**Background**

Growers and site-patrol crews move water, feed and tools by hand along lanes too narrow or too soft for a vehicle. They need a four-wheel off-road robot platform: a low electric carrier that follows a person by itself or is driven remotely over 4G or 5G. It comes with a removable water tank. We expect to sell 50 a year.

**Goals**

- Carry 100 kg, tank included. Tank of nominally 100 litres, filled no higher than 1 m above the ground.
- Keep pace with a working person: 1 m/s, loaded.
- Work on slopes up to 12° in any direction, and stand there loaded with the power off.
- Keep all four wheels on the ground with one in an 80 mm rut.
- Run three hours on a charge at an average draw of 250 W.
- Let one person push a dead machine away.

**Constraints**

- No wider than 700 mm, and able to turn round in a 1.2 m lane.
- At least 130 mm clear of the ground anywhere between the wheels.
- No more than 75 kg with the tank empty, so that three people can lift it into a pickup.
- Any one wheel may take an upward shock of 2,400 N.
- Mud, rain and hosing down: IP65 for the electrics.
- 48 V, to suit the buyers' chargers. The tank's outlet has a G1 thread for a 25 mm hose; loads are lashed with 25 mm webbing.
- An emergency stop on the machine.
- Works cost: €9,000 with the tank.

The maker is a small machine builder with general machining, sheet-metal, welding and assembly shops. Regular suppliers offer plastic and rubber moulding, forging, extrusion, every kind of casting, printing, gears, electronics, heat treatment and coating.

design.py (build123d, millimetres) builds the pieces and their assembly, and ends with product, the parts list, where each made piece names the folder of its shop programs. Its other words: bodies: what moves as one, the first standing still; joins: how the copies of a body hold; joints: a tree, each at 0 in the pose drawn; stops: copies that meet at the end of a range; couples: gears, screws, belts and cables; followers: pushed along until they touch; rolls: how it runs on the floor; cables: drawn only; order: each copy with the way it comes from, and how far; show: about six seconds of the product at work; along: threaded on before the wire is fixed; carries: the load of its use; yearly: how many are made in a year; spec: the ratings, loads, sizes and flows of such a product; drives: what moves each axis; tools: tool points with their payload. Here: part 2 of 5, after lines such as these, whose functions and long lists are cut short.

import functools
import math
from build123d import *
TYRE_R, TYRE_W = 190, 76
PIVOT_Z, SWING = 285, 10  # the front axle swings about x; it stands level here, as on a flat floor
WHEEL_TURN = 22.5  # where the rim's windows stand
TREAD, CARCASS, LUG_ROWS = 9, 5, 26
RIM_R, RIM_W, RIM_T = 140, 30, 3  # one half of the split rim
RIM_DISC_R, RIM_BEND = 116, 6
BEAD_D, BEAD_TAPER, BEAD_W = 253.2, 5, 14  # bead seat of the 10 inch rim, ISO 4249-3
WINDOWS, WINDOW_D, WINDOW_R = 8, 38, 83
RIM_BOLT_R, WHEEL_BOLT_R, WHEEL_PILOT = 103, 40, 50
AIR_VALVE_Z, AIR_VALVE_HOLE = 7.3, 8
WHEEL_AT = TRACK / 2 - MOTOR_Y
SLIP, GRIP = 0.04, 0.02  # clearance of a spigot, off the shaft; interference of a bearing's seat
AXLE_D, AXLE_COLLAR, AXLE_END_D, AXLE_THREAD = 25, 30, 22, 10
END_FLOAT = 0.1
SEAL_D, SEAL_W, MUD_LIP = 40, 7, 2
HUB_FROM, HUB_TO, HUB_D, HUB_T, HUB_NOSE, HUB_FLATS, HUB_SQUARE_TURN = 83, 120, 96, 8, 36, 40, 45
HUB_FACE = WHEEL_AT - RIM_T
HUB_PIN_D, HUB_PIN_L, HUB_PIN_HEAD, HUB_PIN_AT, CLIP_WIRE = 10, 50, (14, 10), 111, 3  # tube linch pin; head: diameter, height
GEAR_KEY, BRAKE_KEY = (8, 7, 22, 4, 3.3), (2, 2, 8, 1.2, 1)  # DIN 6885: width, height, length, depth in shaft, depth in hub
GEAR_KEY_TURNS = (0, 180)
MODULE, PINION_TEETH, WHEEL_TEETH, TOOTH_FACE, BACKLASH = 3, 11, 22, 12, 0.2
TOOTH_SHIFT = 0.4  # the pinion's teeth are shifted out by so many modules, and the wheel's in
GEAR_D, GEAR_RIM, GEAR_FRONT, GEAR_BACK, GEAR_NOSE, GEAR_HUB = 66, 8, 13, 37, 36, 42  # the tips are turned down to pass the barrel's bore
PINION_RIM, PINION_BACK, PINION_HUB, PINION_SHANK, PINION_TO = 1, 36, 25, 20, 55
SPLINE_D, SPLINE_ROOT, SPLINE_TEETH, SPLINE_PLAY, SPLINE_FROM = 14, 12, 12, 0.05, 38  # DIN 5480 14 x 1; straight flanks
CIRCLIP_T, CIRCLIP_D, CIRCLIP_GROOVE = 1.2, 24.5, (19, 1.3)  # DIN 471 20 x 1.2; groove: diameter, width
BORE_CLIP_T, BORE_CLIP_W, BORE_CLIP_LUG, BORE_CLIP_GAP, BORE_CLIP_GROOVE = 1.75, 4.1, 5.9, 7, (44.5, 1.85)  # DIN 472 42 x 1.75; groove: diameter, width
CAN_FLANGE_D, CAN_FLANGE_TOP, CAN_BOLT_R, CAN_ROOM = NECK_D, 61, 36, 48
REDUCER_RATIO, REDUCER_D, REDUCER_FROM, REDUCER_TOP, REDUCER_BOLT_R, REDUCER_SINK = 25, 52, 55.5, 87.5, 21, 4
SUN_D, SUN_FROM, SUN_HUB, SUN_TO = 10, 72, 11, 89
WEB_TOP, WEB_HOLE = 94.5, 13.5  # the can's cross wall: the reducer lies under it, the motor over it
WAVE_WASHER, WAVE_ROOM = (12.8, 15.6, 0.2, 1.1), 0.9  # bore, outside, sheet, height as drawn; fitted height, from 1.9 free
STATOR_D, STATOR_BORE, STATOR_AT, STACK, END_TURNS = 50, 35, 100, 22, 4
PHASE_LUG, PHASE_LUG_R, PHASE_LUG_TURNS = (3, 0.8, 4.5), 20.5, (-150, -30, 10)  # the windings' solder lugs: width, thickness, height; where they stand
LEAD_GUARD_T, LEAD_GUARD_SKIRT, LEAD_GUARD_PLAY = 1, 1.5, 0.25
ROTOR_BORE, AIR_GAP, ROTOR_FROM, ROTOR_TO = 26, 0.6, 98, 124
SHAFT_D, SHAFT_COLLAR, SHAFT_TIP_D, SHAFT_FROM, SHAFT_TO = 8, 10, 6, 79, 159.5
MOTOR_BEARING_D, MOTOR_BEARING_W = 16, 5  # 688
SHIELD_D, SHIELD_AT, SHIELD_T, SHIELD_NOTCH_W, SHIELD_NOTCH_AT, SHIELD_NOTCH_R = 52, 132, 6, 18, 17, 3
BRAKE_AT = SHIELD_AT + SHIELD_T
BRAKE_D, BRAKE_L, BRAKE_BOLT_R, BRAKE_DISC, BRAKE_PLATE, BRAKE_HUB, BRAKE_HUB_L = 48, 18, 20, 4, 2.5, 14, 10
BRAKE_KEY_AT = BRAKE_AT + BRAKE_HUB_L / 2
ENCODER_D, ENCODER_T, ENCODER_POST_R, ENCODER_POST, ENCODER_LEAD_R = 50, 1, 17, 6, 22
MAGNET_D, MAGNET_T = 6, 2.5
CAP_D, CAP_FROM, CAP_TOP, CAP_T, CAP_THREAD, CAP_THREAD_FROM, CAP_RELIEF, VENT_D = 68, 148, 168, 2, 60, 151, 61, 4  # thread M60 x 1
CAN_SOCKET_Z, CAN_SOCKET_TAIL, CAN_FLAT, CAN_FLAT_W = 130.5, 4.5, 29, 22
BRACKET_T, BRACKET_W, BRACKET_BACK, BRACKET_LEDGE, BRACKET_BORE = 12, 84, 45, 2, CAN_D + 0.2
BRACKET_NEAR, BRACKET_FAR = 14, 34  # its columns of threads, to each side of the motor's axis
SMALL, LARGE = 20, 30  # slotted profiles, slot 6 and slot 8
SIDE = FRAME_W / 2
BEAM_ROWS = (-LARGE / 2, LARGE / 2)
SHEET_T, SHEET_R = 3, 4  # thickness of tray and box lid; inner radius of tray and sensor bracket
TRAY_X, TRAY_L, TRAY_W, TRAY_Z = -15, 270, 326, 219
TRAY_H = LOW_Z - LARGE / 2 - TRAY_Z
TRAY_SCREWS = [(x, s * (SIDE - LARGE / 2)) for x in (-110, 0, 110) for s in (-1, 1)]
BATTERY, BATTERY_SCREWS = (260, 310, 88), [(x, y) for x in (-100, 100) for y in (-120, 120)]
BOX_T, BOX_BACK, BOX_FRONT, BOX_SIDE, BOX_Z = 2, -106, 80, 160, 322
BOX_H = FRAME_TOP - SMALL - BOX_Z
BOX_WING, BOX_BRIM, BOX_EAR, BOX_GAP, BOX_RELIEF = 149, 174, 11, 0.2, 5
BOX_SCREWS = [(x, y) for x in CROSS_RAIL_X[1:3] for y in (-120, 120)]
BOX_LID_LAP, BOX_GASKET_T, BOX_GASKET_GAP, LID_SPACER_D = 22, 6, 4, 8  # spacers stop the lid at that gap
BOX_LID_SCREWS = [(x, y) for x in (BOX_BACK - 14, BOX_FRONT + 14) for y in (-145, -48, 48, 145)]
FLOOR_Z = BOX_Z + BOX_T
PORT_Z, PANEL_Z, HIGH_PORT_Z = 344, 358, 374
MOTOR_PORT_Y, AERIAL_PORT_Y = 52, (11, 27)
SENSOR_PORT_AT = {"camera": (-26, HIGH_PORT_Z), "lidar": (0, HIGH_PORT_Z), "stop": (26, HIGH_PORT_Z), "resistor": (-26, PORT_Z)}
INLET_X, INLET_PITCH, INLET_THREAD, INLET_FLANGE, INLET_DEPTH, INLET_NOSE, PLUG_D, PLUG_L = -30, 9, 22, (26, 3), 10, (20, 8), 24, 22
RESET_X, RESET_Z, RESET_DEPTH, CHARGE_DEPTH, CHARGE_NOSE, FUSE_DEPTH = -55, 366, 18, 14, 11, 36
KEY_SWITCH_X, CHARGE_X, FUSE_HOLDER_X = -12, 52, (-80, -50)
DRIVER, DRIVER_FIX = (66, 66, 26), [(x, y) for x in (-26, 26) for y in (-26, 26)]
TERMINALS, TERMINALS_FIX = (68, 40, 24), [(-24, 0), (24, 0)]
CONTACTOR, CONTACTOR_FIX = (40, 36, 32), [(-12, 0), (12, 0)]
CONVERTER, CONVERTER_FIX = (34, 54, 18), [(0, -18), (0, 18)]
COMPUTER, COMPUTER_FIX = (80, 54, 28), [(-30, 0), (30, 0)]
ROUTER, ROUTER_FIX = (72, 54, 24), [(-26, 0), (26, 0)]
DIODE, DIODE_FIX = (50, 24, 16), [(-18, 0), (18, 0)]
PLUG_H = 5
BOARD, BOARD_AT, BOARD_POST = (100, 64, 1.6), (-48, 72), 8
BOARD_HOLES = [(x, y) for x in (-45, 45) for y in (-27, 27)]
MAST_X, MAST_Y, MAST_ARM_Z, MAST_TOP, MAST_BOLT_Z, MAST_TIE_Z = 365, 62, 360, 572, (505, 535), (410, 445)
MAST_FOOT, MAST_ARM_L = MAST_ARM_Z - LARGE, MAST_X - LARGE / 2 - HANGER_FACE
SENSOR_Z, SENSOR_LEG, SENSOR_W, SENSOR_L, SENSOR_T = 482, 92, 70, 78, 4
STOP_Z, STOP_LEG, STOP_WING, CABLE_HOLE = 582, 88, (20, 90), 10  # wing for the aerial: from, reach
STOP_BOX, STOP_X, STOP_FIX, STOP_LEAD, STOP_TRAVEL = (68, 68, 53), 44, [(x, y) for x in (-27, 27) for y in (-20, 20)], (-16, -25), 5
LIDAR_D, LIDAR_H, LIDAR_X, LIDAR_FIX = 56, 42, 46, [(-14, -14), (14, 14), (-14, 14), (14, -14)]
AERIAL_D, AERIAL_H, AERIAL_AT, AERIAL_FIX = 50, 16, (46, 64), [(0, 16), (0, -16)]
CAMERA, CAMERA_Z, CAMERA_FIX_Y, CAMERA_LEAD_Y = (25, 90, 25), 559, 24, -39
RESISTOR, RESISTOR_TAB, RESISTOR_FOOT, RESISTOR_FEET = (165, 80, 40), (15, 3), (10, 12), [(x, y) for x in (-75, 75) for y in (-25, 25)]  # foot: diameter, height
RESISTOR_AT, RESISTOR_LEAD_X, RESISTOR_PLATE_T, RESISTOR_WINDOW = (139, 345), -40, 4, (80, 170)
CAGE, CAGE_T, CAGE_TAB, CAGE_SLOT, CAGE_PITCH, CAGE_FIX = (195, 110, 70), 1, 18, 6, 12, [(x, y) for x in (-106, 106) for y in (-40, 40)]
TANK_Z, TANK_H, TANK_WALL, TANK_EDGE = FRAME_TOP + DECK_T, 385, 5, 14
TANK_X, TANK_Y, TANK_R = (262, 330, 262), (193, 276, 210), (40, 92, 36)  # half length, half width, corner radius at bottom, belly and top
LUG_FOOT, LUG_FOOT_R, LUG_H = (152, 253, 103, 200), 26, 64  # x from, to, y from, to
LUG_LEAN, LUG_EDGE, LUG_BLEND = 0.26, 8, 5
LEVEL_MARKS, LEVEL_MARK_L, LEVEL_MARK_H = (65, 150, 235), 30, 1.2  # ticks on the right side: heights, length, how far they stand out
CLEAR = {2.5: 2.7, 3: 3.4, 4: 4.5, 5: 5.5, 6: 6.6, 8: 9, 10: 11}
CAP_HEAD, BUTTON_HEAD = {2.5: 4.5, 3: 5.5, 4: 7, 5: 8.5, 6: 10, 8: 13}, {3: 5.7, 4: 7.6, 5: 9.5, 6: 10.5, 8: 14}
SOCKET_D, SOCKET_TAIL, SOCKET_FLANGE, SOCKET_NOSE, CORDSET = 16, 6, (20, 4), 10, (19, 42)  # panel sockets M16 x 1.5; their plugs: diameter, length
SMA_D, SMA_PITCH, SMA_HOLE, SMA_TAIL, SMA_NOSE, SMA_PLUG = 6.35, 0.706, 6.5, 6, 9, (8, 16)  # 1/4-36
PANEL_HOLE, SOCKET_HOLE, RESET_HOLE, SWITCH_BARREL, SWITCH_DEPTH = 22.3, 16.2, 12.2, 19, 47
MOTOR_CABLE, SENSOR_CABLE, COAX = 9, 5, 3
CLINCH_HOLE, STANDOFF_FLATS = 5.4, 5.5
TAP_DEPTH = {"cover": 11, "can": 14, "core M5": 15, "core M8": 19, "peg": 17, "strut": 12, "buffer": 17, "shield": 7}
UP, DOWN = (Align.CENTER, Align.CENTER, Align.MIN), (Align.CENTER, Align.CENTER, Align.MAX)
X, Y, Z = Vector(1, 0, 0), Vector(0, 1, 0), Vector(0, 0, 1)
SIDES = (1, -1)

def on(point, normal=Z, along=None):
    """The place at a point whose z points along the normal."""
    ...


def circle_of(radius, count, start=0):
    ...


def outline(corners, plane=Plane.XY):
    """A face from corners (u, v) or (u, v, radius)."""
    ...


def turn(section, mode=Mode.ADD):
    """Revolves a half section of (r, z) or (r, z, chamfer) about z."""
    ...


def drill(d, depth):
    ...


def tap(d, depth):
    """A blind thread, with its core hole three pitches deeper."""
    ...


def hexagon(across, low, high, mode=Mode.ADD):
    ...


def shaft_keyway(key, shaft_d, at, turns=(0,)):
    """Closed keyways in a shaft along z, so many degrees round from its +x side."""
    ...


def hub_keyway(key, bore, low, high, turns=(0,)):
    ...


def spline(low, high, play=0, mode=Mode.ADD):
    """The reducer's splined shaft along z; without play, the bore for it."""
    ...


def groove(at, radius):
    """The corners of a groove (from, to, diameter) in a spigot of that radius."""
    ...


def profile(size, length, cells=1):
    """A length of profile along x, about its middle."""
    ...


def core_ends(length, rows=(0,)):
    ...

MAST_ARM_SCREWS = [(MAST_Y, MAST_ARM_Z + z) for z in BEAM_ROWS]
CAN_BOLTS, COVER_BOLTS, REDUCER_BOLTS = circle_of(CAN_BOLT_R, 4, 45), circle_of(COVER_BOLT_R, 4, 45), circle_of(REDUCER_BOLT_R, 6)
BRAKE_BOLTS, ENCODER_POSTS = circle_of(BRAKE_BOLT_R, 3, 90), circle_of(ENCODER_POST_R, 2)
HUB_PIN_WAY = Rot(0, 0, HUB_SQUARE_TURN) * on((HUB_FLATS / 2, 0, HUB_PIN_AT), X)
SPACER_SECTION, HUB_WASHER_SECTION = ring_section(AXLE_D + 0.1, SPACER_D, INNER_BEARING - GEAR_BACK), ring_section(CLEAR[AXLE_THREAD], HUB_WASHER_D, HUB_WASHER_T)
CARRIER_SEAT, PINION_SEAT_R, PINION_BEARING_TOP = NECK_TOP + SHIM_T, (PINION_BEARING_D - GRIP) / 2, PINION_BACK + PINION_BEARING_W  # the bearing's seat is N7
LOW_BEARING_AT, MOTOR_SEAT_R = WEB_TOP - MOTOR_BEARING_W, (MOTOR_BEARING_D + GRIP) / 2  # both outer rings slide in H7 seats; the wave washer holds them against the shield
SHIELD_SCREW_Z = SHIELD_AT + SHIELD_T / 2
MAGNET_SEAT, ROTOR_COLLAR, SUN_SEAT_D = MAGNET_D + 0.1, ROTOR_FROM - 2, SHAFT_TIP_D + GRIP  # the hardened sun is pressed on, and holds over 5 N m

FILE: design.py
def rotor_shaft_section(stock=0):
    """The sun's seat and the 8 j5 seats for the 688 bearings are ground, from that stock."""
    tip, seat, collar, rotor = SUN_SEAT_D / 2 + stock, SHAFT_D / 2 + stock, SHAFT_COLLAR / 2, (ROTOR_BORE - SLIP) / 2
    return [(0, SHAFT_FROM), (tip, SHAFT_FROM, 0.5 + stock), (tip, SUN_TO), (seat, SUN_TO, 0.3 + stock), (seat, WEB_TOP), (collar, WEB_TOP), (collar, ROTOR_COLLAR),
            (ROTOR_BORE / 2 + 1.5, ROTOR_COLLAR), (ROTOR_BORE / 2 + 1.5, ROTOR_FROM), (rotor, ROTOR_FROM), (rotor, ROTOR_TO, 0.6), (collar, ROTOR_TO), (collar, SHIELD_AT),
            (seat, SHIELD_AT), (seat, SHAFT_TO, 0.3 + stock), (MAGNET_SEAT / 2, SHAFT_TO), (MAGNET_SEAT / 2, SHAFT_TO - MAGNET_T), (0, SHAFT_TO - MAGNET_T)]


def make_rotor_shaft():
    with BuildPart() as shaft:
        turn(rotor_shaft_section())
        shaft_keyway(BRAKE_KEY, SHAFT_D, BRAKE_KEY_AT)
    return shaft.part


SHIELD_SEAT, SHIELD_R = SHIELD_AT + MOTOR_BEARING_W, SHIELD_D / 2 - SLIP
SHIELD_SECTION = [(MOTOR_SEAT_R, SHIELD_AT, 0.3), (SHIELD_R, SHIELD_AT, 0.5), (SHIELD_R, BRAKE_AT, 0.3), (MOTOR_BEARING_D / 2 - 1.5, BRAKE_AT),
                  (MOTOR_BEARING_D / 2 - 1.5, SHIELD_SEAT), (MOTOR_SEAT_R, SHIELD_SEAT)]


def make_end_shield():
    """Holds the upper motor bearing; its top is the brake's friction face."""
    with BuildPart() as shield:
        turn(SHIELD_SECTION)
        with Locations(*[(x, y, BRAKE_AT) for x, y in BRAKE_BOLTS]):
            drill(3, SHIELD_T)
        with Locations(*[on((s * SHIELD_D / 2, 0, SHIELD_SCREW_Z), s * X) for s in SIDES]):
            tap(3, TAP_DEPTH["shield"])
        with BuildSketch(Plane.XY.offset(SHIELD_AT)):  # way for the leads, and past the socket
            with Locations((0, -SHIELD_NOTCH_AT - SHIELD_NOTCH_W)):
                RectangleRounded(SHIELD_NOTCH_W, 2 * SHIELD_NOTCH_W, SHIELD_NOTCH_R)
        extrude(amount=SHIELD_T, mode=Mode.SUBTRACT)
    return shield.part


BRACKET_TOP, BRACKET_SEAT = PIVOT_Z + LARGE - TYRE_R, PIVOT_Z - LARGE - TYRE_R
BRACKET_BOLTS = [(y, PIVOT_Z - TYRE_R + z) for y in (-BRACKET_FAR, -BRACKET_NEAR, BRACKET_NEAR, BRACKET_FAR) for z in BEAM_ROWS]


def make_drive_bracket():
    """An angle round the motor's foot; the beam stands on the ledge at its back. Four columns of threads let it serve at every corner."""
    heel = BRACKET_BACK + BRACKET_LEDGE
    with BuildPart() as bracket:
        with BuildSketch(Plane.XY.offset(CAN_FLANGE_TOP)):
            Circle(BRACKET_W / 2)
            Rectangle(heel, BRACKET_W, align=(Align.MIN, Align.CENTER))
            Circle(BRACKET_BORE / 2, mode=Mode.SUBTRACT)
            with Locations(*CAN_BOLTS):
                Circle(CLEAR[5] / 2, mode=Mode.SUBTRACT)
        extrude(amount=BRACKET_T)
        with Locations((heel, 0, CAN_FLANGE_TOP)):
            Box(BRACKET_T, BRACKET_W, BRACKET_TOP - CAN_FLANGE_TOP, align=(Align.MAX, Align.CENTER, Align.MIN))
        with Locations((heel, 0, BRACKET_SEAT)):
            Box(BRACKET_LEDGE, BRACKET_W, 2 * LARGE, align=(Align.MAX, Align.CENTER, Align.MIN), mode=Mode.SUBTRACT)
        with Locations(*[on((BRACKET_BACK, y, z), X) for y, z in BRACKET_BOLTS]):
            drill(8, BRACKET_T - BRACKET_LEDGE)
    return bracket.part


def make_encoder_board():
    with BuildPart() as board:
        with BuildSketch():
            Circle(ENCODER_D / 2)
            with Locations(*ENCODER_POSTS):
                Circle(CLEAR[2.5] / 2, mode=Mode.SUBTRACT)
        extrude(amount=ENCODER_T)
    return board.part


def bevel_gear(teeth, mate, shift, rim, back, hub, first_gap):
    """A straight bevel gear with involute teeth and that rim under their heels; the cones' apex is the origin and the gear lies toward +z."""
    cone, pitch_r = math.atan2(teeth, mate), MODULE * teeth / 2
    reach = pitch_r / math.sin(cone)
    virtual, small, pressure = pitch_r / math.cos(cone), 1 - TOOTH_FACE / reach, math.radians(20)
    root, tip, gap = (shift - 1.25) * MODULE, (shift + 1) * MODULE, (math.pi / 2 - 2 * shift * math.tan(pressure)) * MODULE + BACKLASH / 2
    involute = lambda a: math.tan(a) - a
    place = lambda h, k=1: (k * (pitch_r + h * math.cos(cone)), k * (reach * math.cos(cone) - h * math.sin(cone)))
    flank = []
    for h in (root + k * (tip - root) / 8 for k in range(10)):
        roll = math.acos(min(1, virtual * math.cos(pressure) / (virtual + h)))
        angle = (gap / (2 * virtual) - involute(pressure) + involute(roll)) / math.cos(cone)
        r, z = place(h)
        flank.append(Vector(r * math.cos(angle), r * math.sin(angle), z))
    axis, ends = Vector(math.sin(cone), 0, math.cos(cone)), []
    for k in (small - 0.1, 1.1):  # a tooth gap, before the toe and behind the heel
        left = [p * (k * reach / p.dot(axis)) for p in flank]
        right = [Vector(p.X, -p.Y, p.Z) for p in left[::-1]]
        ends.append(Face(Wire([Edge.make_spline(left), Edge.make_line(left[-1], right[0]), Edge.make_spline(right), Edge.make_line(right[-1], left[0])])))
    heel, toe = place(root - rim), place(root - MODULE / 2, small)
    with BuildPart() as space:
        loft(ends, ruled=True)
    with BuildPart() as gear:
        turn([(0, toe[1]), toe, place(tip, small), place(tip), heel, (hub / 2, heel[1]), (hub / 2, back, 0.5), (0, back)])
        with PolarLocations(0, teeth, first_gap):
            add(space.part, mode=Mode.SUBTRACT)
    return gear.part


def make_bevel_wheel():
    """A gap looks up at the pinion."""
    with BuildPart() as wheel:
        add(bevel_gear(WHEEL_TEETH, PINION_TEETH, -TOOTH_SHIFT, GEAR_RIM, GEAR_BACK, GEAR_HUB, 90 + WHEEL_TURN))
        turn([(0, GEAR_FRONT), (GEAR_NOSE / 2, GEAR_FRONT, 0.5), (GEAR_NOSE / 2, GEAR_BACK), (0, GEAR_BACK)])
        Cylinder(GEAR_D / 2, GEAR_BACK, align=UP, mode=Mode.INTERSECT)
        Cylinder(AXLE_D / 2, GEAR_BACK, align=UP, mode=Mode.SUBTRACT)
        hub_keyway(GEAR_KEY, AXLE_D, GEAR_FRONT, GEAR_BACK, GEAR_KEY_TURNS)
    return wheel.part


def make_bevel_pinion():
    """It is solid under its teeth: the spline ends in a relief in the shank."""
    circlip = (PINION_BEARING_TOP - END_FLOAT, PINION_BEARING_TOP - END_FLOAT + CIRCLIP_GROOVE[1], CIRCLIP_GROOVE[0])
    with BuildPart() as pinion:
        add(bevel_gear(PINION_TEETH, WHEEL_TEETH, TOOTH_SHIFT, PINION_RIM, PINION_BACK, PINION_HUB, 270 + 180 / PINION_TEETH))
        turn([(0, PINION_BACK), (PINION_SHANK / 2, PINION_BACK), *groove(circlip, PINION_SHANK / 2), (PINION_SHANK / 2, PINION_TO, 0.5), (0, PINION_TO)])
        spline(SPLINE_FROM, PINION_TO, mode=Mode.SUBTRACT)
        with Locations((0, 0, SPLINE_FROM)):
            drill(SPLINE_D + 0.2, 1.5)
        with Locations((0, 0, PINION_TO)):  # lead-in
            Cone(SPLINE_ROOT / 2 - 0.5, SPLINE_D / 2 + 0.5, 2, align=DOWN, mode=Mode.SUBTRACT)
    return pinion.part


# The reducer as sold: ring gear case, carrier output and a loose sun for the motor's shaft; planets, bearings and the sun's teeth are not drawn
RING_GEAR_R, OUTPUT_R, OUTPUT_TOP = 17, 7.5, REDUCER_FROM + 7


def make_reducer_case():
    outside = (REDUCER_D - SLIP) / 2
    with BuildPart() as case:
        turn([(OUTPUT_R + 0.05, REDUCER_FROM), (outside, REDUCER_FROM, 0.5), (outside, REDUCER_TOP, 0.8), (WEB_HOLE / 2, REDUCER_TOP), (WEB_HOLE / 2, REDUCER_TOP - 2),
              (RING_GEAR_R, REDUCER_TOP - 2), (RING_GEAR_R, OUTPUT_TOP), (OUTPUT_R + 0.05, OUTPUT_TOP)])
        with Locations(*[on((x, y, REDUCER_FROM), -Z) for x, y in REDUCER_BOLTS]):
            drill(4.2, REDUCER_TOP - REDUCER_FROM)
            drill(CAP_HEAD[4] + 0.4, REDUCER_SINK)
    return case.part


def make_reducer_output():
    low, high = OUTPUT_TOP + END_FLOAT, REDUCER_TOP - 2 - END_FLOAT
    with BuildPart() as carrier:
        turn([(0, REDUCER_FROM), (OUTPUT_R, REDUCER_FROM), (OUTPUT_R, low), (RING_GEAR_R - 0.5, low), (RING_GEAR_R - 0.5, high), (SUN_HUB / 2 + 0.2, high), (SUN_HUB / 2 + 0.2, SUN_FROM - 0.5), (0, SUN_FROM - 0.5)])
        spline(SPLINE_FROM, REDUCER_FROM, SPLINE_PLAY)
    return carrier.part


def make_reducer_input():
    with BuildPart() as sun:
        turn([(0, SUN_FROM), (SUN_D / 2, SUN_FROM, 0.8), (SUN_D / 2, SHAFT_FROM), (SUN_HUB / 2, SHAFT_FROM), (SUN_HUB / 2, SUN_TO, 0.5), (SHAFT_TIP_D / 2, SUN_TO, 0.3), (SHAFT_TIP_D / 2, SHAFT_FROM - 0.5), (0, SHAFT_FROM - 0.5)])
    return sun.part


def make_wave_washer():
    bore, outside, t, height = WAVE_WASHER
    wave = (height - t) / 2
    edges = [Edge.make_spline([(x, y, wave + wave * math.cos(3 * math.atan2(y, x))) for x, y in circle_of(d / 2, 36)], periodic=True) for d in (bore, outside)]
    with BuildPart() as washer:
        extrude(Face.make_surface_from_curves(*edges), amount=t, dir=Z)
    return washer.part


def make_circlip():
    with BuildPart() as clip:
        with BuildSketch():
            with Locations((-0.4, 0)):
                Circle(CIRCLIP_D / 2)
            with Locations((CIRCLIP_D / 2 - 0.7, 0)):  # lugs
                RectangleRounded(4, 9, 1.5)
                with GridLocations(0, 5.4, 1, 2):
                    Circle(1, mode=Mode.SUBTRACT)
            Circle(CIRCLIP_GROOVE[0] / 2, mode=Mode.SUBTRACT)
            Rectangle(CIRCLIP_D, 2, align=(Align.MIN, Align.CENTER), mode=Mode.SUBTRACT)
        extrude(amount=CIRCLIP_T)
    return clip.part


def make_bore_circlip():
    r = BORE_CLIP_GROOVE[0] / 2
    with BuildPart() as clip:
        with BuildSketch():
            Circle(r)
            with Locations((0.2 * BORE_CLIP_W, 0)):
                Circle(r - 0.8 * BORE_CLIP_W, mode=Mode.SUBTRACT)
            with Locations((r, 0)):  # lugs
                RectangleRounded(2 * BORE_CLIP_LUG, BORE_CLIP_GAP + 10, 1.5)
            Circle(r, mode=Mode.INTERSECT)
            Rectangle(2 * r, BORE_CLIP_GAP, align=(Align.MIN, Align.CENTER), mode=Mode.SUBTRACT)
            with Locations(*[(r - BORE_CLIP_LUG + 2, s * (BORE_CLIP_GAP + 5) / 2) for s in SIDES]):
                Circle(1.25, mode=Mode.SUBTRACT)
        extrude(amount=BORE_CLIP_T)
    return clip.part


def make_stator_stack():
    with BuildPart() as stack:
        with BuildSketch():
            Circle(STATOR_D / 2 - SLIP / 2)
            Circle(STATOR_BORE / 2, mode=Mode.SUBTRACT)
            with PolarLocations(STATOR_BORE / 2, 18):  # slot mouths between the teeth
                Rectangle(2.4, 1.2, mode=Mode.SUBTRACT)
        extrude(amount=STACK)
    return stack.part


def phase_lugs(foot, play=0, mode=Mode.ADD):
    width, t, height = PHASE_LUG
    with Locations(*[Rot(0, 0, angle) * Pos(PHASE_LUG_R, 0, foot) for angle in PHASE_LUG_TURNS]):
        Box(t + 2 * play, width + 2 * play, height, align=UP, mode=mode)


def make_stator_windings():
    inner, outer = STATOR_BORE / 2 + 1, STATOR_D / 2 - 2.3
    with BuildPart() as windings:
        for root, tip in ((0, -END_TURNS), (STACK, STACK + END_TURNS)):
            turn([(inner, root), (outer, root), (outer, tip, 1), (inner, tip, 1)])
        phase_lugs(STACK + END_TURNS)
    return windings.part


def make_lead_guard():
    """A ring trough that shuts the leads off from windings, rotor and shaft. It stands on the stator under the shield, goes on over the upper bearing, and is keyed by the lugs."""
    play, floor, top = LEAD_GUARD_PLAY, END_TURNS + LEAD_GUARD_PLAY, SHIELD_AT - STATOR_AT - STACK - LEAD_GUARD_PLAY
    bore, outside = MOTOR_BEARING_D / 2 + play, STATOR_D / 2 - play
    tube, skirt, bed = bore + LEAD_GUARD_T, outside - LEAD_GUARD_SKIRT, floor + LEAD_GUARD_T
    with BuildPart() as guard:
        turn([(bore, floor), (skirt, floor), (skirt, 0), (outside, 0), (outside, top), (skirt, top), (skirt, bed), (tube, bed), (tube, top), (bore, top)])
        phase_lugs(END_TURNS, 2 * play, Mode.SUBTRACT)
        with Locations((0, CAN_SOCKET_TAIL - CAN_FLAT + play, 0)):  # flat behind the socket
            Box(STATOR_D, STATOR_D, top, align=(Align.CENTER, Align.MAX, Align.MIN), mode=Mode.SUBTRACT)
        with Locations((0, -SHIELD_NOTCH_AT, bed)):  # window for its leads
            Box(SHIELD_NOTCH_W, STATOR_D, top, align=(Align.CENTER, Align.MAX, Align.MIN), mode=Mode.SUBTRACT)
    return guard.part


def make_motor_rotor():
    with BuildPart() as rotor:
        with BuildSketch():
            Circle(STATOR_BORE / 2 - AIR_GAP)
            Circle(ROTOR_BORE / 2, mode=Mode.SUBTRACT)
            with PolarLocations(STATOR_BORE / 2 - AIR_GAP, 20):  # between the magnets
                Rectangle(4, 0.5, mode=Mode.SUBTRACT)
        extrude(amount=ROTOR_TO - ROTOR_FROM)
    return rotor.part


def brake_ring(low, high, hole):
    with BuildSketch(Plane.XY.offset(low)) as ring:
        Circle(BRAKE_D / 2)
        Circle(BRAKE_HUB / 2 + 0.5, mode=Mode.SUBTRACT)
        with Locations(*BRAKE_BOLTS):
            Circle(hole / 2, mode=Mode.SUBTRACT)
        with Locations((0, -BRAKE_D / 2)):  # channel for the leads
            Rectangle(10, 6, mode=Mode.SUBTRACT)
    extrude(ring.sketch, amount=high - low)


def make_brake_body():
    with BuildPart() as body:
        brake_ring(BRAKE_DISC + BRAKE_PLATE + 0.15, BRAKE_L, 3.2)
        with Locations(*BRAKE_BOLTS):  # spacer sleeves
            Cylinder(2.75, BRAKE_L, align=UP)
            Cylinder(1.6, BRAKE_L, align=UP, mode=Mode.SUBTRACT)
        with Locations(*[(x, y, BRAKE_L) for x, y in ENCODER_POSTS]):
            drill(2.5, 8)
    return body.part


def make_brake_plate():
    with BuildPart() as plate:
        brake_ring(BRAKE_DISC, BRAKE_DISC + BRAKE_PLATE, 5.9)
    return plate.part


def make_brake_disc():
    with BuildPart() as disc:
        turn([(SHAFT_D / 2, 0), (BRAKE_BOLT_R - 3.75, 0), (BRAKE_BOLT_R - 3.75, BRAKE_DISC), (BRAKE_HUB / 2, BRAKE_DISC), (BRAKE_HUB / 2, BRAKE_HUB_L), (SHAFT_D / 2, BRAKE_HUB_L)])
        hub_keyway(BRAKE_KEY, SHAFT_D, 0, BRAKE_HUB_L)
    return disc.part


def make_shaft_seal():
    """25 x 40 x 7 with a dust lip; the air side lies on z = 0."""
    r, outer = AXLE_D / 2, SEAL_D / 2
    with BuildPart() as seal:
        turn([(r, 0.3), (r + 1.5, 0), (outer, 0, 0.5), (outer, SEAL_W, 0.5), (outer - 2, SEAL_W), (outer - 2, 2), (r + 2.1, 2), (r + 2.9, 4.6), (r + 2.1, 6.6), (r + 1.6, 6.6), (r, 5), (r + 1.4, 2), (r, 0.7)])
    return seal.part


def make_vent_plug():
    with BuildPart() as plug:
        turn([(0, -CAP_T), (VENT_D / 2 + SLIP, -CAP_T, 0.3), (VENT_D / 2 + SLIP, 0), (VENT_D / 2 + 1.5, 0), (VENT_D / 2 + 1.5, 0.8, 0.4), (0, 0.8)])
    return plug.part


# ================================================================ wheel

HUB_SECTION = [(AXLE_END_D / 2, HUB_FROM, 0.5), (HUB_NOSE / 2, HUB_FROM, 0.5), (HUB_NOSE / 2, HUB_FACE - HUB_T), (HUB_D / 2, HUB_FACE - HUB_T, 0.5), (HUB_D / 2, HUB_FACE, 0.5),
               (WHEEL_PILOT / 2 - 0.05, HUB_FACE), (WHEEL_PILOT / 2 - 0.05, HUB_TO, 1), (AXLE_END_D / 2, HUB_TO, 0.5)]
WHEEL_BOLTS, RIM_BOLTS = circle_of(WHEEL_BOLT_R, 4), circle_of(RIM_BOLT_R, WINDOWS, 180 / WINDOWS)
HUB_FLATS_FROM = WHEEL_AT + RIM_T + 1


def make_wheel_hub():
    """The cross pin drives it. With the pin pulled it runs free on the greased axle, and a robot without power can be pushed."""
    with BuildPart() as hub:
        turn(HUB_SECTION)
        with Locations(*[(x, y, HUB_FACE) for x, y in WHEEL_BOLTS]):
            drill(8, HUB_T)
        with BuildSketch(Plane.XY.offset(HUB_FLATS_FROM)):  # square boss
            Circle(WHEEL_PILOT)
            Rectangle(HUB_FLATS, HUB_FLATS, rotation=HUB_SQUARE_TURN, mode=Mode.SUBTRACT)
        extrude(amount=HUB_TO - HUB_FLATS_FROM, mode=Mode.SUBTRACT)
        with Locations(HUB_PIN_WAY):
            drill(HUB_PIN_D, HUB_FLATS)
    return hub.part


CLIP_R = (WHEEL_PILOT + CLIP_WIRE) / 2 - 0.1  # the clip springs over the corners of the hub's boss


def make_hub_pin():
    shank, (head, height) = (HUB_PIN_D - SLIP) / 2, HUB_PIN_HEAD
    with BuildPart() as pin:
        turn([(0, -HUB_PIN_L), (shank, -HUB_PIN_L, 1.5), (shank, 0), (head / 2, 0), (head / 2, height, 1.5), (0, height)])
        with Locations(on((head / 2, 0, CLIP_R - HUB_FLATS / 2), X)):
            drill(CLIP_WIRE + 2, head)
    return pin.part


def make_pin_clip():
    """It is fast in the pin's head, goes round the hub, and its eye drops over the pin's tip."""
    middle = -HUB_FLATS / 2
    with BuildPart() as clip:
        with BuildSketch(Plane((0, 0, middle + CLIP_R), z_dir=X)) as wire:
            Circle(CLIP_WIRE / 2)
        revolve(wire.sketch, axis=Axis((0, 0, middle), Y), revolution_arc=165)
        with Locations((0, 0, middle - CLIP_R + 0.7)):
            Cylinder(HUB_PIN_D / 2 + CLIP_WIRE + 0.5, CLIP_WIRE + 1)
            Cylinder(HUB_PIN_D / 2, CLIP_WIRE + 1, mode=Mode.SUBTRACT)
    return clip.part


def make_hub_washer():
    with BuildPart() as washer:
        turn(HUB_WASHER_SECTION)
    return washer.part


def bead_seat(z):
    return BEAD_D / 2 - (RIM_W - RIM_T - z) * math.tan(math.radians(BEAD_TAPER)), z


RIM_KNEE = bead_seat(RIM_W - RIM_T - BEAD_W)
RIM_LINE = [(WHEEL_PILOT / 2, 0), (RIM_DISC_R, 0), RIM_KNEE, bead_seat(RIM_W - RIM_T), (RIM_R, RIM_W - RIM_T)]  # the tyre's side: disc, cone, bead seat, flange
RIM_SLOPE = math.atan2(RIM_KNEE[1], RIM_KNEE[0] - RIM_DISC_R)


def rim_cone(z):
    return RIM_DISC_R + z / math.tan(RIM_SLOPE), z


def rim_side(depth):
    """The corners (r, z, radius) of the sheet, that deep under the tyre's side."""
    slopes = [math.atan2(b[1] - a[1], b[0] - a[0]) for a, b in zip(RIM_LINE, RIM_LINE[1:])]
    corners = []
    for (r, z), before, after in zip(RIM_LINE, [0, *slopes], [*slopes, 0]):
        middle, reach = (before + after) / 2, depth / math.cos((after - before) / 2)
        bend = [] if before == after else [RIM_BEND + (RIM_T - depth if after > before else depth)]
        corners.append((r - reach * math.sin(middle), z + reach * math.cos(middle), *bend))
    return corners


AIR_VALVE = on((rim_cone(AIR_VALVE_Z)[0], 0, AIR_VALVE_Z), (-math.sin(RIM_SLOPE), 0, math.cos(RIM_SLOPE)), Y) * Pos(0, 0, RIM_T)


def make_rim_half():
    """Two of these, back to back, make a 10 inch rim."""
    with BuildPart() as rim:
        revolve(outline(rim_side(0) + rim_side(RIM_T)[::-1], Plane.XZ), axis=Axis.Z)
        for d, places in ((WINDOW_D, circle_of(WINDOW_R, WINDOWS)), (CLEAR[6], RIM_BOLTS), (CLEAR[8], WHEEL_BOLTS)):
            with Locations(*[(x, y, RIM_T) for x, y in places]):
                drill(d, RIM_T)
        with Locations(AIR_VALVE):
            Cylinder(AIR_VALVE_HOLE / 2, 4 * RIM_T, mode=Mode.SUBTRACT)
    return rim.part


def both_sides(half):
    return [*half, *[(r, -z, *rest) for r, z, *rest in half[::-1]]]


def make_tyre():
    crown, flange, wide = TYRE_R - TREAD, RIM_W - RIM_T, TYRE_W / 2
    outside = [(crown, 16, 20), (crown - 14, wide - 2, 14), (RIM_R + 8, wide - 2, 8), (RIM_R + 1, flange), (BEAD_D / 2 + RIM_BEND, flange), bead_seat(flange - RIM_BEND), bead_seat(17)]
    inside = [(RIM_R + 10, wide - 2 - CARCASS, 12), (crown - 16, wide - 2 - CARCASS, 10), (crown - CARCASS, 14, 15)]
    step = 360 / LUG_ROWS
    blocks = [([(crown - 3, -9), (TYRE_R, -8), (TYRE_R, 8), (crown - 3, 9)], 0)]
    for s in SIDES:
        blocks += [([(crown - 3, s * 6), (TYRE_R, s * 7), (TYRE_R - 3, s * 23), (crown - 7, s * 22)], step / 2),
                   ([(crown - 7, s * 20), (TYRE_R - 3, s * 22), (TYRE_R - 11, s * wide), (crown - 18, s * wide), (crown - 20, s * (wide - 4))], 0)]
    with BuildPart() as row:
        for corners, start in blocks:
            revolve(outline(corners, Plane.XZ.rotated((0, 0, start))), axis=Axis.Z, revolution_arc=0.4 * step)
    with BuildPart() as tyre:
        revolve(outline(both_sides(outside + inside), Plane.XZ), axis=Axis.Z)
        with PolarLocations(0, LUG_ROWS, step / 20):
            add(row.part)
    return tyre.part


def make_inner_tube():
    crown, wide = TYRE_R - TREAD - CARCASS, TYRE_W / 2 - 2 - CARCASS
    skin = lambda t: outline(both_sides([(crown - t, 13, 14), (crown - 11 - t / 2, wide - t - 0.2, 9), (RIM_R + 10.5, wide - t - 0.2, 11), (bead_seat(16)[0] + 0.3 + t, 16.5 - t),
                                         (RIM_KNEE[0] + 0.3 + t, RIM_KNEE[1] - t / 2), (rim_cone(4)[0] + 0.8 + t, 4 - t / 2)]), Plane.XZ)
    with BuildPart() as tube:
        revolve(skin(0), axis=Axis.Z)
        with Locations(AIR_VALVE * Pos(0, 0, -RIM_T - 1.5)):
            Cylinder(AIR_VALVE_HOLE / 2 - 0.3, 24, align=UP)
        revolve(skin(1.5), axis=Axis.Z, mode=Mode.SUBTRACT)
    return tube.part


# ================================================================ sheet metal

def zed(t, r, start, wall, height, tip):
    """Section of a floor from u = start, a wall whose outside lies at u = wall, and a flange out to the tip; inner radii r."""
    return [(start, 0), (wall, 0, r + t), (wall, height - t, r), (tip, height - t), (tip, height), (wall - t, height, r + t), (wall - t, t, r), (start, t)]


def make_battery_tray():
    with BuildPart() as tray:
        extrude(outline(zed(SHEET_T, SHEET_R, 0, TRAY_W / 2, TRAY_H, SIDE), Plane.YZ), amount=TRAY_L / 2, both=True)
        mirror(about=Plane.XZ)
        with Locations(*[(x, y, TRAY_H) for x, y in TRAY_SCREWS], *[(x, y, SHEET_T) for x, y in BATTERY_SCREWS]):
            drill(CLEAR[6], SHEET_T)
    return tray.part


def in_box(x, y, angle=0):
    return Location((x, y, FLOOR_Z), (0, 0, angle))


FRONT_DRIVER, REAR_DRIVER = in_box(25, 0), in_box(-51, 0, 180)
TERMINALS_PLACE, CONTACTOR_PLACE, CONVERTER_PLACE = in_box(INLET_X, -118), in_box(46, -130), in_box(-84, -123)
COMPUTER_PLACE, ROUTER_PLACE, DIODE_PLACE = in_box(17, -65), in_box(-64, -65), in_box(42, 96)
UNIT_SCREWS = [tuple((place * Pos(x, y)).position)[:2] for place, fixings in (
    (FRONT_DRIVER, DRIVER_FIX), (REAR_DRIVER, DRIVER_FIX), (TERMINALS_PLACE, TERMINALS_FIX), (CONTACTOR_PLACE, CONTACTOR_FIX), (CONVERTER_PLACE, CONVERTER_FIX),
    (COMPUTER_PLACE, COMPUTER_FIX), (ROUTER_PLACE, ROUTER_FIX), (DIODE_PLACE, DIODE_FIX)) for x, y in fixings]
BOARD_POSTS = [(BOARD_AT[0] + x, BOARD_AT[1] + y) for x, y in BOARD_HOLES]
# each wall: its way out, where its outside lies, and the span of the outsides beside it
BOX_WALLS = {"front": (X, BOX_FRONT, (-BOX_SIDE, BOX_SIDE), BOX_WING), "back": (-X, -BOX_BACK, (-BOX_SIDE, BOX_SIDE), BOX_WING),
             "left": (Y, BOX_SIDE, (BOX_BACK, BOX_FRONT), BOX_BRIM), "right": (-Y, BOX_SIDE, (BOX_BACK, BOX_FRONT), BOX_BRIM)}
MOTOR_HOLES = [(s * MOTOR_PORT_Y, HIGH_PORT_Z, SOCKET_HOLE) for s in SIDES]
BOX_HOLES = {"front": [*MOTOR_HOLES, *[(y, z, SOCKET_HOLE) for y, z in SENSOR_PORT_AT.values()], *[(y, PORT_Z, SMA_HOLE) for y in AERIAL_PORT_Y]], "back": MOTOR_HOLES,
             "left": [(KEY_SWITCH_X, PANEL_Z, PANEL_HOLE), *[(x, PANEL_Z, SOCKET_HOLE) for x in (CHARGE_X, *FUSE_HOLDER_X)]],
             "right": [(RESET_X, RESET_Z, RESET_HOLE), (INLET_X, PORT_Z, PANEL_HOLE)]}


def on_wall(name, along, z):
    """The place on the outside of a wall of the control box, looking out."""
    out, reach, *_ = BOX_WALLS[name]
    return on(out * reach + (Y if out.X else X) * along + Z * z, out)

def make_control_box():
    """A tray with four flanged walls. Beads of sealant close its corners after coating; they are not drawn"""
    t = BOX_T
    with BuildPart() as box:
        with Locations(((BOX_BACK + BOX_FRONT) / 2, 0)):
            Box(BOX_FRONT - BOX_BACK - 2 * BOX_RELIEF, 2 * (BOX_SIDE - BOX_RELIEF), t, align=UP)
        for name, (out, reach, (low, high), tip) in BOX_WALLS.items():
            across = Y if out.X else X
            ear, ear_tip = (BOX_BRIM - BOX_SIDE, reach + t + BOX_EAR) if out.X else (t - BOX_GAP, tip)
            section, seam = zed(t, t, reach - BOX_RELIEF, reach, BOX_H, tip), [(reach, BOX_RELIEF), (reach - t, BOX_RELIEF)]
            foot, upper = [*section[:2], *seam, *section[6:]], [*seam[::-1], *section[2:6]]
            ears = [(reach + t, BOX_H - t), (ear_tip, BOX_H - t), (ear_tip, BOX_H), (reach + t, BOX_H)]
            inset = t + BOX_GAP
            for corners, start, end in ((foot, low + BOX_RELIEF, high - BOX_RELIEF), (upper, low + inset, high - inset), (ears, low - ear, low + inset), (ears, high - inset, high + ear)):
                extrude(outline(corners, Plane(across * start, x_dir=out, z_dir=out.cross(Z))), amount=end - start, dir=across)
            for along, z, d in BOX_HOLES[name]:
                with Locations(on_wall(name, along, z - BOX_Z)):
                    drill(d, t)
        for d, places, z in ((CLEAR[4], UNIT_SCREWS, t), (CLEAR[3], BOARD_POSTS, t), (CLEAR[5], BOX_SCREWS, BOX_H), (CLINCH_HOLE, BOX_LID_SCREWS, BOX_H)):
            with Locations(*[(x, y, z) for x, y in places]):
                drill(d, t)
    return box.part


def box_top(t, hole, window=False):
    with BuildSketch() as plan:
        with Locations(((BOX_BACK + BOX_FRONT) / 2, 0)):
            RectangleRounded(BOX_FRONT - BOX_BACK + 2 * BOX_LID_LAP, 2 * BOX_BRIM, 15)
            if window:
                RectangleRounded(BOX_FRONT - BOX_BACK + 2 * BOX_T, 2 * (BOX_SIDE + BOX_T), 3, mode=Mode.SUBTRACT)
        with Locations(*BOX_LID_SCREWS):
            Circle(hole / 2, mode=Mode.SUBTRACT)
    extrude(plan.sketch, amount=t)


def make_box_lid():
    with BuildPart() as lid:
        box_top(SHEET_T, CLEAR[4])
    return lid.part


def make_box_gasket():
    with BuildPart() as gasket:
        box_top(BOX_GASKET_T, LID_SPACER_D + 0.2, window=True)
    return gasket.part


# ================================================================ mast

MAST_L, MAST_Z = MAST_TOP - MAST_FOOT, (MAST_TOP + MAST_FOOT) / 2
MAST_FOOT_HOLES, MAST_HEAD_HOLES = [z - MAST_Z for _, z in MAST_ARM_SCREWS], [z - MAST_Z for z in MAST_BOLT_Z]


def make_mast_arm():
    with BuildPart() as arm:
        profile(LARGE, MAST_ARM_L, 2)
        with Locations(*core_ends(MAST_ARM_L, BEAM_ROWS)):
            drill(8, TAP_DEPTH["core M8"])
    return arm.part


def make_mast():
    """Its +z face looks forward."""
    with BuildPart() as mast:
        profile(LARGE, MAST_L)
        with Locations(*[(x, 0, LARGE / 2) for x in MAST_FOOT_HOLES]):
            drill(CLEAR[8], LARGE)
        with Locations(*[(x, 0, LARGE / 2) for x in MAST_HEAD_HOLES]):
            drill(CLEAR[6], LARGE)
    return mast.part


def make_resistor_plate():
    """Holds the braking resistor in free air, away from pivot, drain and tank; drawn flat, x across the robot and y up from the ground."""
    (y, z), reach, heel = RESISTOR_AT, CAGE[0] / 2 + CAGE_TAB, MAST_Y - LARGE / 2
    near, far, neck = y - CAGE[1] / 2, y + CAGE[1] / 2, MAST_ARM_Z + LARGE
    with BuildPart() as plate:
        with BuildSketch():
            add(outline([(heel, MAST_FOOT, 6), (near, MAST_FOOT - near + heel, 10), (near, z - reach, 6), (far, z - reach, 6), (far, z + reach, 6), (near, z + reach, 6), (near, neck, 6), (heel, neck, 6)]))
            with Locations(RESISTOR_AT):
                RectangleRounded(*RESISTOR_WINDOW, 15, mode=Mode.SUBTRACT)
                with Locations(*[(across, along) for along, across in CAGE_FIX]):
                    Circle(CLEAR[6] / 2, mode=Mode.SUBTRACT)
            with Locations(*MAST_ARM_SCREWS):
                Circle(CLEAR[8] / 2, mode=Mode.SUBTRACT)
        extrude(amount=RESISTOR_PLATE_T, dir=Z)
    return plate.part


SENSOR_BEND, SENSOR_SIDE = SENSOR_T + SHEET_R + 1, SENSOR_W / 2
LIDAR_SCREWS, STOP_SCREWS = [(LIDAR_X + x, y) for x, y in LIDAR_FIX], [(STOP_X + x, y) for x, y in STOP_FIX]
AERIAL_SCREWS, CAMERA_SCREWS = [(AERIAL_AT[0] + x, -AERIAL_AT[1] + y) for x, y in AERIAL_FIX], [(s * CAMERA_FIX_Y, CAMERA_Z - SENSOR_Z) for s in SIDES]
# each bracket: the corners of its shelf, the length of its leg, the holes in the shelf and those in the leg
SENSOR_BRACKET = ([(SENSOR_BEND, -SENSOR_SIDE), (SENSOR_L, -SENSOR_SIDE, 8), (SENSOR_L, SENSOR_SIDE, 8), (SENSOR_BEND, SENSOR_SIDE)], SENSOR_LEG,
                  [(x, y, CLEAR[4]) for x, y in LIDAR_SCREWS], [*[(y, z, CLEAR[4]) for y, z in CAMERA_SCREWS], *[(0, z - SENSOR_Z, CLEAR[6]) for z in MAST_BOLT_Z]])
STOP_BRACKET = ([(SENSOR_BEND, -SENSOR_SIDE), (STOP_WING[0], -SENSOR_SIDE, 6), (STOP_WING[0], -STOP_WING[1], 15), (SENSOR_L, -STOP_WING[1], 15), (SENSOR_L, SENSOR_SIDE, 5), (SENSOR_BEND, SENSOR_SIDE)], STOP_LEG,
                [*[(x, y, CLEAR[4]) for x, y in STOP_SCREWS + AERIAL_SCREWS], (STOP_X + STOP_LEAD[0], -STOP_LEAD[1], CABLE_HOLE), (AERIAL_AT[0], -AERIAL_AT[1], CABLE_HOLE + 4)],
                [(0, STOP_Z - z, CLEAR[6]) for z in MAST_BOLT_Z])


def mast_bracket(shelf, leg, shelf_holes, leg_holes):
    t = SENSOR_T
    extrude(outline(shelf), amount=t, dir=Z)
    extrude(outline([(0, 0, t + SHEET_R), (SENSOR_BEND, 0), (SENSOR_BEND, t), (t, t, SHEET_R), (t, leg), (0, leg)], Plane.XZ), amount=SENSOR_SIDE, both=True)
    for place, d in [*[(on((x, y, t)), d) for x, y, d in shelf_holes], *[(on((t, y, z), X), d) for y, z, d in leg_holes]]:
        with Locations(place):
            drill(d, t)


def make_sensor_bracket():
    with BuildPart() as bracket:
        mast_bracket(*SENSOR_BRACKET)
    return bracket.part


def make_stop_bracket():
    """It is fitted upside down: its shelf lies over the mast's top."""
    with BuildPart() as bracket:
        mast_bracket(*STOP_BRACKET)
    return bracket.part


# ================================================================ electrics

def make_controller_board():
    with BuildPart() as board:
        with BuildSketch():
            RectangleRounded(*BOARD[:2], 3)
            with Locations(*BOARD_HOLES):
                Circle(1.6, mode=Mode.SUBTRACT)
        extrude(amount=BOARD[2])
    return board.part


DRIVER_PLUGS = {"plus": (-24, -14), "minus": (-24, 14), "signal": (-12, 0), "resistor": (3, 0), **{(kind, s): (x, s * 24) for kind, x in (("phases", 18), ("feedback", 2)) for s in SIDES}}
TERMINALS_PLUGS = {"main": (26, -10), "front minus": (14, 10), "rear minus": (1, 10), "branch": (-10, -10), "control": (-26, 10), "charge": (-12, 10), "charge minus": (27, 10)}
CONTACTOR_PLUGS = {"in": (-8, -10), "front": (12, -8), "rear": (12, 6), "coil": (-8, 10)}
CONVERTER_PLUGS = {"in": (-4, -20), "enable": (-9, 18), "inhibit": (-9, 4), "out": (6, 18)}
COMPUTER_PLUGS = {"board": (-26, 16), "router": (-26, -16), "camera": (28, -16), "lidar": (28, 8)}
ROUTER_PLUGS, DIODE_PLUGS = {"computer": (16, -16), 0: (-22, 14), 1: (-6, 14)}, {"in": (10, -5), "out": (-14, -5)}
BATTERY_LEAD_Z, BATTERY_FUSE = 298, (50, 18, 4)


def cased(size, fixings, plugs, d=4):
    """A bought unit: its case, threads below and keyed plugs on top."""
    with BuildSketch() as plan:
        RectangleRounded(*size[:2], 3)
    extrude(plan.sketch, amount=size[2])
    with Locations(*[on((x, y, 0), -Z) for x, y in fixings]):
        drill(d, 2 * d)
    for x, y in plugs.values():
        with Locations((x, y, size[2])):
            Box(9, 9, PLUG_H, align=UP)


def make_motor_driver():
    with BuildPart() as driver:
        cased(DRIVER, DRIVER_FIX, DRIVER_PLUGS)
    return driver.part


def make_terminal_block():
    with BuildPart() as block:
        cased(TERMINALS, TERMINALS_FIX, TERMINALS_PLUGS)
    return block.part


def make_charge_diode():
    with BuildPart() as diode:
        cased(DIODE, DIODE_FIX, DIODE_PLUGS)
    return diode.part


def make_contactor():
    with BuildPart() as contactor:
        cased(CONTACTOR, CONTACTOR_FIX, CONTACTOR_PLUGS)
    return contactor.part


def make_converter():
    with BuildPart() as converter:
        cased(CONVERTER, CONVERTER_FIX, CONVERTER_PLUGS)
    return converter.part


def make_computer():
    with BuildPart() as computer:
        cased(COMPUTER, COMPUTER_FIX, COMPUTER_PLUGS)
        with Locations((0, 0, COMPUTER[2])):  # cooling fins
            with GridLocations(5, 0, 7, 1):
                Box(2.5, COMPUTER[1], 5, align=DOWN, mode=Mode.SUBTRACT)
    return computer.part


def make_router():
    with BuildPart() as router:
        cased(ROUTER, ROUTER_FIX, ROUTER_PLUGS)
    return router.part


RESISTOR_SEAT = CAGE_T + RESISTOR_FOOT[1]
RESISTOR_LEAD_Z = RESISTOR_SEAT + RESISTOR[2] / 2


def make_brake_resistor():
    (length, width, height), (tab, t) = RESISTOR, RESISTOR_TAB
    with BuildPart() as resistor:
        with Locations((0, 0, RESISTOR_SEAT)):
            Box(length, width, t, align=UP)
            Box(length - 2 * tab, width, height, align=UP)
            with Locations((0, 0, height)), GridLocations(0, 8, 1, 9):  # cooling ribs
                Box(length, 4, 3, align=DOWN, mode=Mode.SUBTRACT)
            with Locations(*RESISTOR_FEET):
                Cylinder(RESISTOR_FOOT[0] / 2, RESISTOR_FOOT[1], align=DOWN)
    return resistor.part


def make_resistor_guard():
    """Air goes in at its foot and front and out at its head; its back and sides are closed toward plate, cables and tyre."""
    (length, width, height), t = CAGE, CAGE_T
    with BuildPart() as guard:
        Box(length + 2 * CAGE_TAB, width, t, align=UP)
        Box(length, width, height, align=UP)
        with Locations((0, 0, t)):
            Box(length - 2 * t, width - 2 * t, height - 2 * t, align=UP, mode=Mode.SUBTRACT)
        with Locations((0, 0, height)), GridLocations(length / 3 - 4, CAGE_PITCH, 3, 8):
            Box(length / 3 - 12, CAGE_SLOT, t, align=DOWN, mode=Mode.SUBTRACT)
        with Locations((0, 0, height / 2)), GridLocations(length - t, CAGE_PITCH, 2, 8):
            Box(t, CAGE_SLOT, height - 20, mode=Mode.SUBTRACT)
        with Locations(*[(x, y, t) for x, y in CAGE_FIX]):
            drill(CLEAR[6], t)
        with Locations(on((RESISTOR_LEAD_X, width / 2, RESISTOR_LEAD_Z), Y)):  # gland of the lead
            Cylinder(7.5, 12, align=UP)
            Cylinder(SENSOR_CABLE / 2 + 0.1, 24, mode=Mode.SUBTRACT)
    return guard.part


def make_battery():
    with BuildPart() as battery:
        Box(*BATTERY, align=UP)
        fillet(battery.edges().filter_by(Axis.Z), 10)
        fillet(battery.edges().group_by(Axis.Z)[-1], 3)
        with Locations(*[on((x, y, 0), -Z) for x, y in BATTERY_SCREWS]):
            drill(6, 12)
        with Locations(on((INLET_X - TRAY_X, -BATTERY[1] / 2, BATTERY_LEAD_Z - TRAY_Z - SHEET_T), -Y)):  # boot of the leads
            Box(24, 12, 4, align=UP)
        with Locations(on((0, BATTERY[1] / 2, BATTERY_LEAD_Z - TRAY_Z - SHEET_T), Y)):  # sealed cover of its 60 A fuse
            Box(*BATTERY_FUSE, align=UP)
    return battery.part


def make_battery_inlet():
    """Its contacts and the seal under its flange are not drawn"""
    (flange, t), (nose, length) = INLET_FLANGE, INLET_NOSE
    with BuildPart() as inlet:
        turn([(0, -INLET_DEPTH), (INLET_THREAD / 2, -INLET_DEPTH, 0.8), (INLET_THREAD / 2, 0), (flange / 2, 0), (flange / 2, t, 0.5), (nose / 2, t), (nose / 2, t + length, 0.8), (0, t + length)])
    return inlet.part


def make_plug(d, length, thread, depth):
    """A round plug with its coupling nut; it screws down on a nose that deep."""
    with BuildPart() as plug:
        turn([(thread / 2, 0), (d / 2, 0, 0.5), (d / 2, depth + 4, 0.5), (0.45 * d, depth + 4), (0.45 * d, 0.8 * length), (0.36 * d, length), (0, length), (0, depth), (thread / 2, depth)])
    return plug.part


def make_panel_socket(nose, tail=SOCKET_TAIL):
    """Its contacts and the O-ring under its flange are not drawn"""
    across, t = SOCKET_FLANGE
    with BuildPart() as socket:
        turn([(0, -tail), (SOCKET_D / 2, -tail, 0.5), (SOCKET_D / 2, 0), (across / 2, 0), (across / 2, 1), (nose / 2, 1), (nose / 2, t + SOCKET_NOSE, 0.5), (0, t + SOCKET_NOSE)])
        hexagon(across - 3, 1, t)
    return socket.part


def make_aerial_socket():
    with BuildPart() as socket:
        turn([(0, -SMA_TAIL), (SMA_D / 2, -SMA_TAIL, 0.3), (SMA_D / 2, SMA_NOSE, 0.3), (0, SMA_NOSE)])
        hexagon(SMA_PLUG[0] + 1.5, 0, 2)
    return socket.part


def make_fuse_holder():
    with BuildPart() as holder:
        turn([(0, -FUSE_DEPTH), (6, -FUSE_DEPTH), (6, -12), (SOCKET_D / 2, -12, 0.5), (SOCKET_D / 2, 0), (10, 0), (10, 3, 0.5), (8.5, 3), (8.5, 17, 1.5), (0, 17)])
    return holder.part


def make_panel_nut(d, across, height):
    with BuildPart() as nut:
        hexagon(across, 0, height)
        Cylinder(d / 2, height, align=UP, mode=Mode.SUBTRACT)
    return nut.part


def make_stop_button_body():
    """The station with its contacts; the lead comes in by a seal in its floor."""
    top = STOP_BOX[2]
    with BuildPart() as body:
        cased(STOP_BOX, STOP_FIX, {})
        fillet(body.edges().group_by(Axis.Z)[-1], 2)
        turn([(9.1, top), (14.75, top), (14.75, top + 11, 1), (9.1, top + 11)])
    return body.part


def make_stop_button_head():
    with BuildPart() as head:
        revolve(outline([(0, STOP_TRAVEL), (9, STOP_TRAVEL), (9, 20), (20, 20, 1.5), (20, 39, 9), (0, 39)], Plane.XZ), axis=Axis.Z)
    return head.part


def make_key_switch_body():
    with BuildPart() as body:
        turn([(0, -SWITCH_BARREL), (11, -SWITCH_BARREL), (11, 0), (15, 0), (15, 9, 1.5), (9.6, 9), (9.6, 2), (0, 2)])
    return body.part


def make_contact_block():
    """It clips on the end of a 22 mm switch."""
    with BuildPart() as block:
        with Locations((0, 0, -SWITCH_BARREL)):
            Box(24, 38, 4, align=DOWN)
            Box(9.7, 38, SWITCH_DEPTH - SWITCH_BARREL, align=DOWN)
    return block.part


def make_key_switch_lock():
    with BuildPart() as lock:
        turn([(0, 2), (9.5, 2), (9.5, 10.5, 0.6), (0, 10.5)])
        extrude(outline([(-4, 10), (4, 10), (4, 18), (11, 20, 3), (11, 38, 7), (-11, 38, 7), (-11, 20, 3), (-4, 18)], Plane.YZ), amount=1, both=True)
    return lock.part


def make_charge_socket():
    """Female contacts deep in an insulator: plus, minus, and one by which the charger's plug shuts the drives off."""
    with BuildPart() as socket:
        turn([(0, -CHARGE_DEPTH), (SOCKET_D / 2, -CHARGE_DEPTH), (SOCKET_D / 2, 0), (10, 0), (10, 2.5), (SOCKET_D / 2, 2.5), (SOCKET_D / 2, CHARGE_NOSE, 0.4), (0, CHARGE_NOSE)])
        with Locations((0, 0, CHARGE_NOSE)), PolarLocations(3.8, 3):
            drill(2.2, 9)
    return socket.part


def make_charge_cap():
    """Its seal and its tether are not drawn"""
    with BuildPart() as cap:
        turn([(SOCKET_D / 2, 4), (10, 4, 0.4), (10, CHARGE_NOSE + 3, 1), (0, CHARGE_NOSE + 3), (0, CHARGE_NOSE), (SOCKET_D / 2, CHARGE_NOSE)])
    return cap.part


def make_reset_button():
    with BuildPart() as button:
        turn([(0, -RESET_DEPTH), (6, -RESET_DEPTH), (6, 0), (8.5, 0), (8.5, 3, 1), (4.5, 3), (4.5, 5, 0.8), (0, 5)])
    return button.part


def make_cable_tie():
    """Round the mast and the leads on its two sides."""
    with BuildPart() as tie:
        with BuildSketch():
            with Locations((0, (COAX - SENSOR_CABLE) / 2)):
                RectangleRounded(LARGE + 2.4, LARGE + SENSOR_CABLE + COAX + 2.4, 3)
                RectangleRounded(LARGE, LARGE + SENSOR_CABLE + COAX, 1.8, mode=Mode.SUBTRACT)
            with Locations((LARGE / 2 + 3, 0)):
                Rectangle(5, 7)
        extrude(amount=4.8)
    return tie.part


def make_lidar():
    with BuildPart() as lidar:
        turn([(0, 0), (LIDAR_D / 2, 0, 1), (LIDAR_D / 2, 25, 1), (LIDAR_D / 2 - 3, 25), (LIDAR_D / 2 - 5, LIDAR_H, 3), (0, LIDAR_H)])
        with Locations(*[on((x, y, 0), -Z) for x, y in LIDAR_FIX]):
            drill(4, 8)
    return lidar.part


def make_camera():
    with BuildPart() as camera:
        with BuildSketch(Plane.YZ):
            SlotOverall(*CAMERA[1:])
        extrude(amount=CAMERA[0])
        with Locations(*[on((CAMERA[0], y, 0), X) for y in (-30, 0, 30)]):  # lenses
            drill(12, 1.5)
        with Locations(*[on((0, s * CAMERA_FIX_Y, 0), -X) for s in SIDES]):
            drill(4, 8)
    return camera.part


def make_aerial():
    with BuildPart() as aerial:
        revolve(outline([(0, 0), (AERIAL_D / 2, 0), (AERIAL_D / 2, AERIAL_H, 7), (0, AERIAL_H)], Plane.XZ), axis=Axis.Z)
        with Locations(*[on((x, y, 0), -Z) for x, y in AERIAL_FIX]):
            drill(4, 8)
    return aerial.part


# ================================================================ tank

def belly(sizes, z):
    """A size of the tank at height z, and its slope: a parabola through bottom, belly and top."""
    low, mid, high = sizes
    t, bulge = z / TANK_H, 4 * mid - 2 * (low + high)
    return low + (high - low) * t + bulge * t * (1 - t), (high - low + bulge * (1 - 2 * t)) / TANK_H


def tank_plan(z, inset):
    (a, da), (b, db), (r, dr) = (belly(sizes, z) for sizes in (TANK_X, TANK_Y, TANK_R))
    ia, ib, ic = (inset * math.hypot(1, slope) for slope in (da, db, (da + db) / 2 ** 0.5 - (2 ** 0.5 - 1) * dr))
    with BuildSketch(Plane.XY.offset(z)) as plan:
        RectangleRounded(2 * (a - ia), 2 * (b - ib), r + (ic - (ia + ib) / 2 ** 0.5) / (2 ** 0.5 - 1))
    return plan.sketch


def lug_plan(z, inset):
    x0, x1, y0, y1 = LUG_FOOT
    back = (z - TANK_H) * LUG_LEAN + inset * math.hypot(1, LUG_LEAN)
    with BuildSketch(Plane(((x0 + x1) / 2, (y0 + y1) / 2, z))) as plan:
        RectangleRounded(x1 - x0 - 2 * back, y1 - y0 - 2 * back, LUG_FOOT_R - 0.6 * (z - TANK_H) * LUG_LEAN - inset)
    return plan.sketch


def level_mark(z):
    """A ledge on the right side; it runs out toward the belly, so that the mould draws off it."""
    reach, slope = belly(TANK_Y, z)
    run_out = z + 1.5 * LEVEL_MARK_H / slope
    section = [(2 - reach, z), (-reach - LEVEL_MARK_H, z), (0.2 - belly(TANK_Y, run_out)[0], run_out), (2 - reach, run_out)]
    extrude(outline(section, Plane.YZ), amount=LEVEL_MARK_L / 2, both=True)
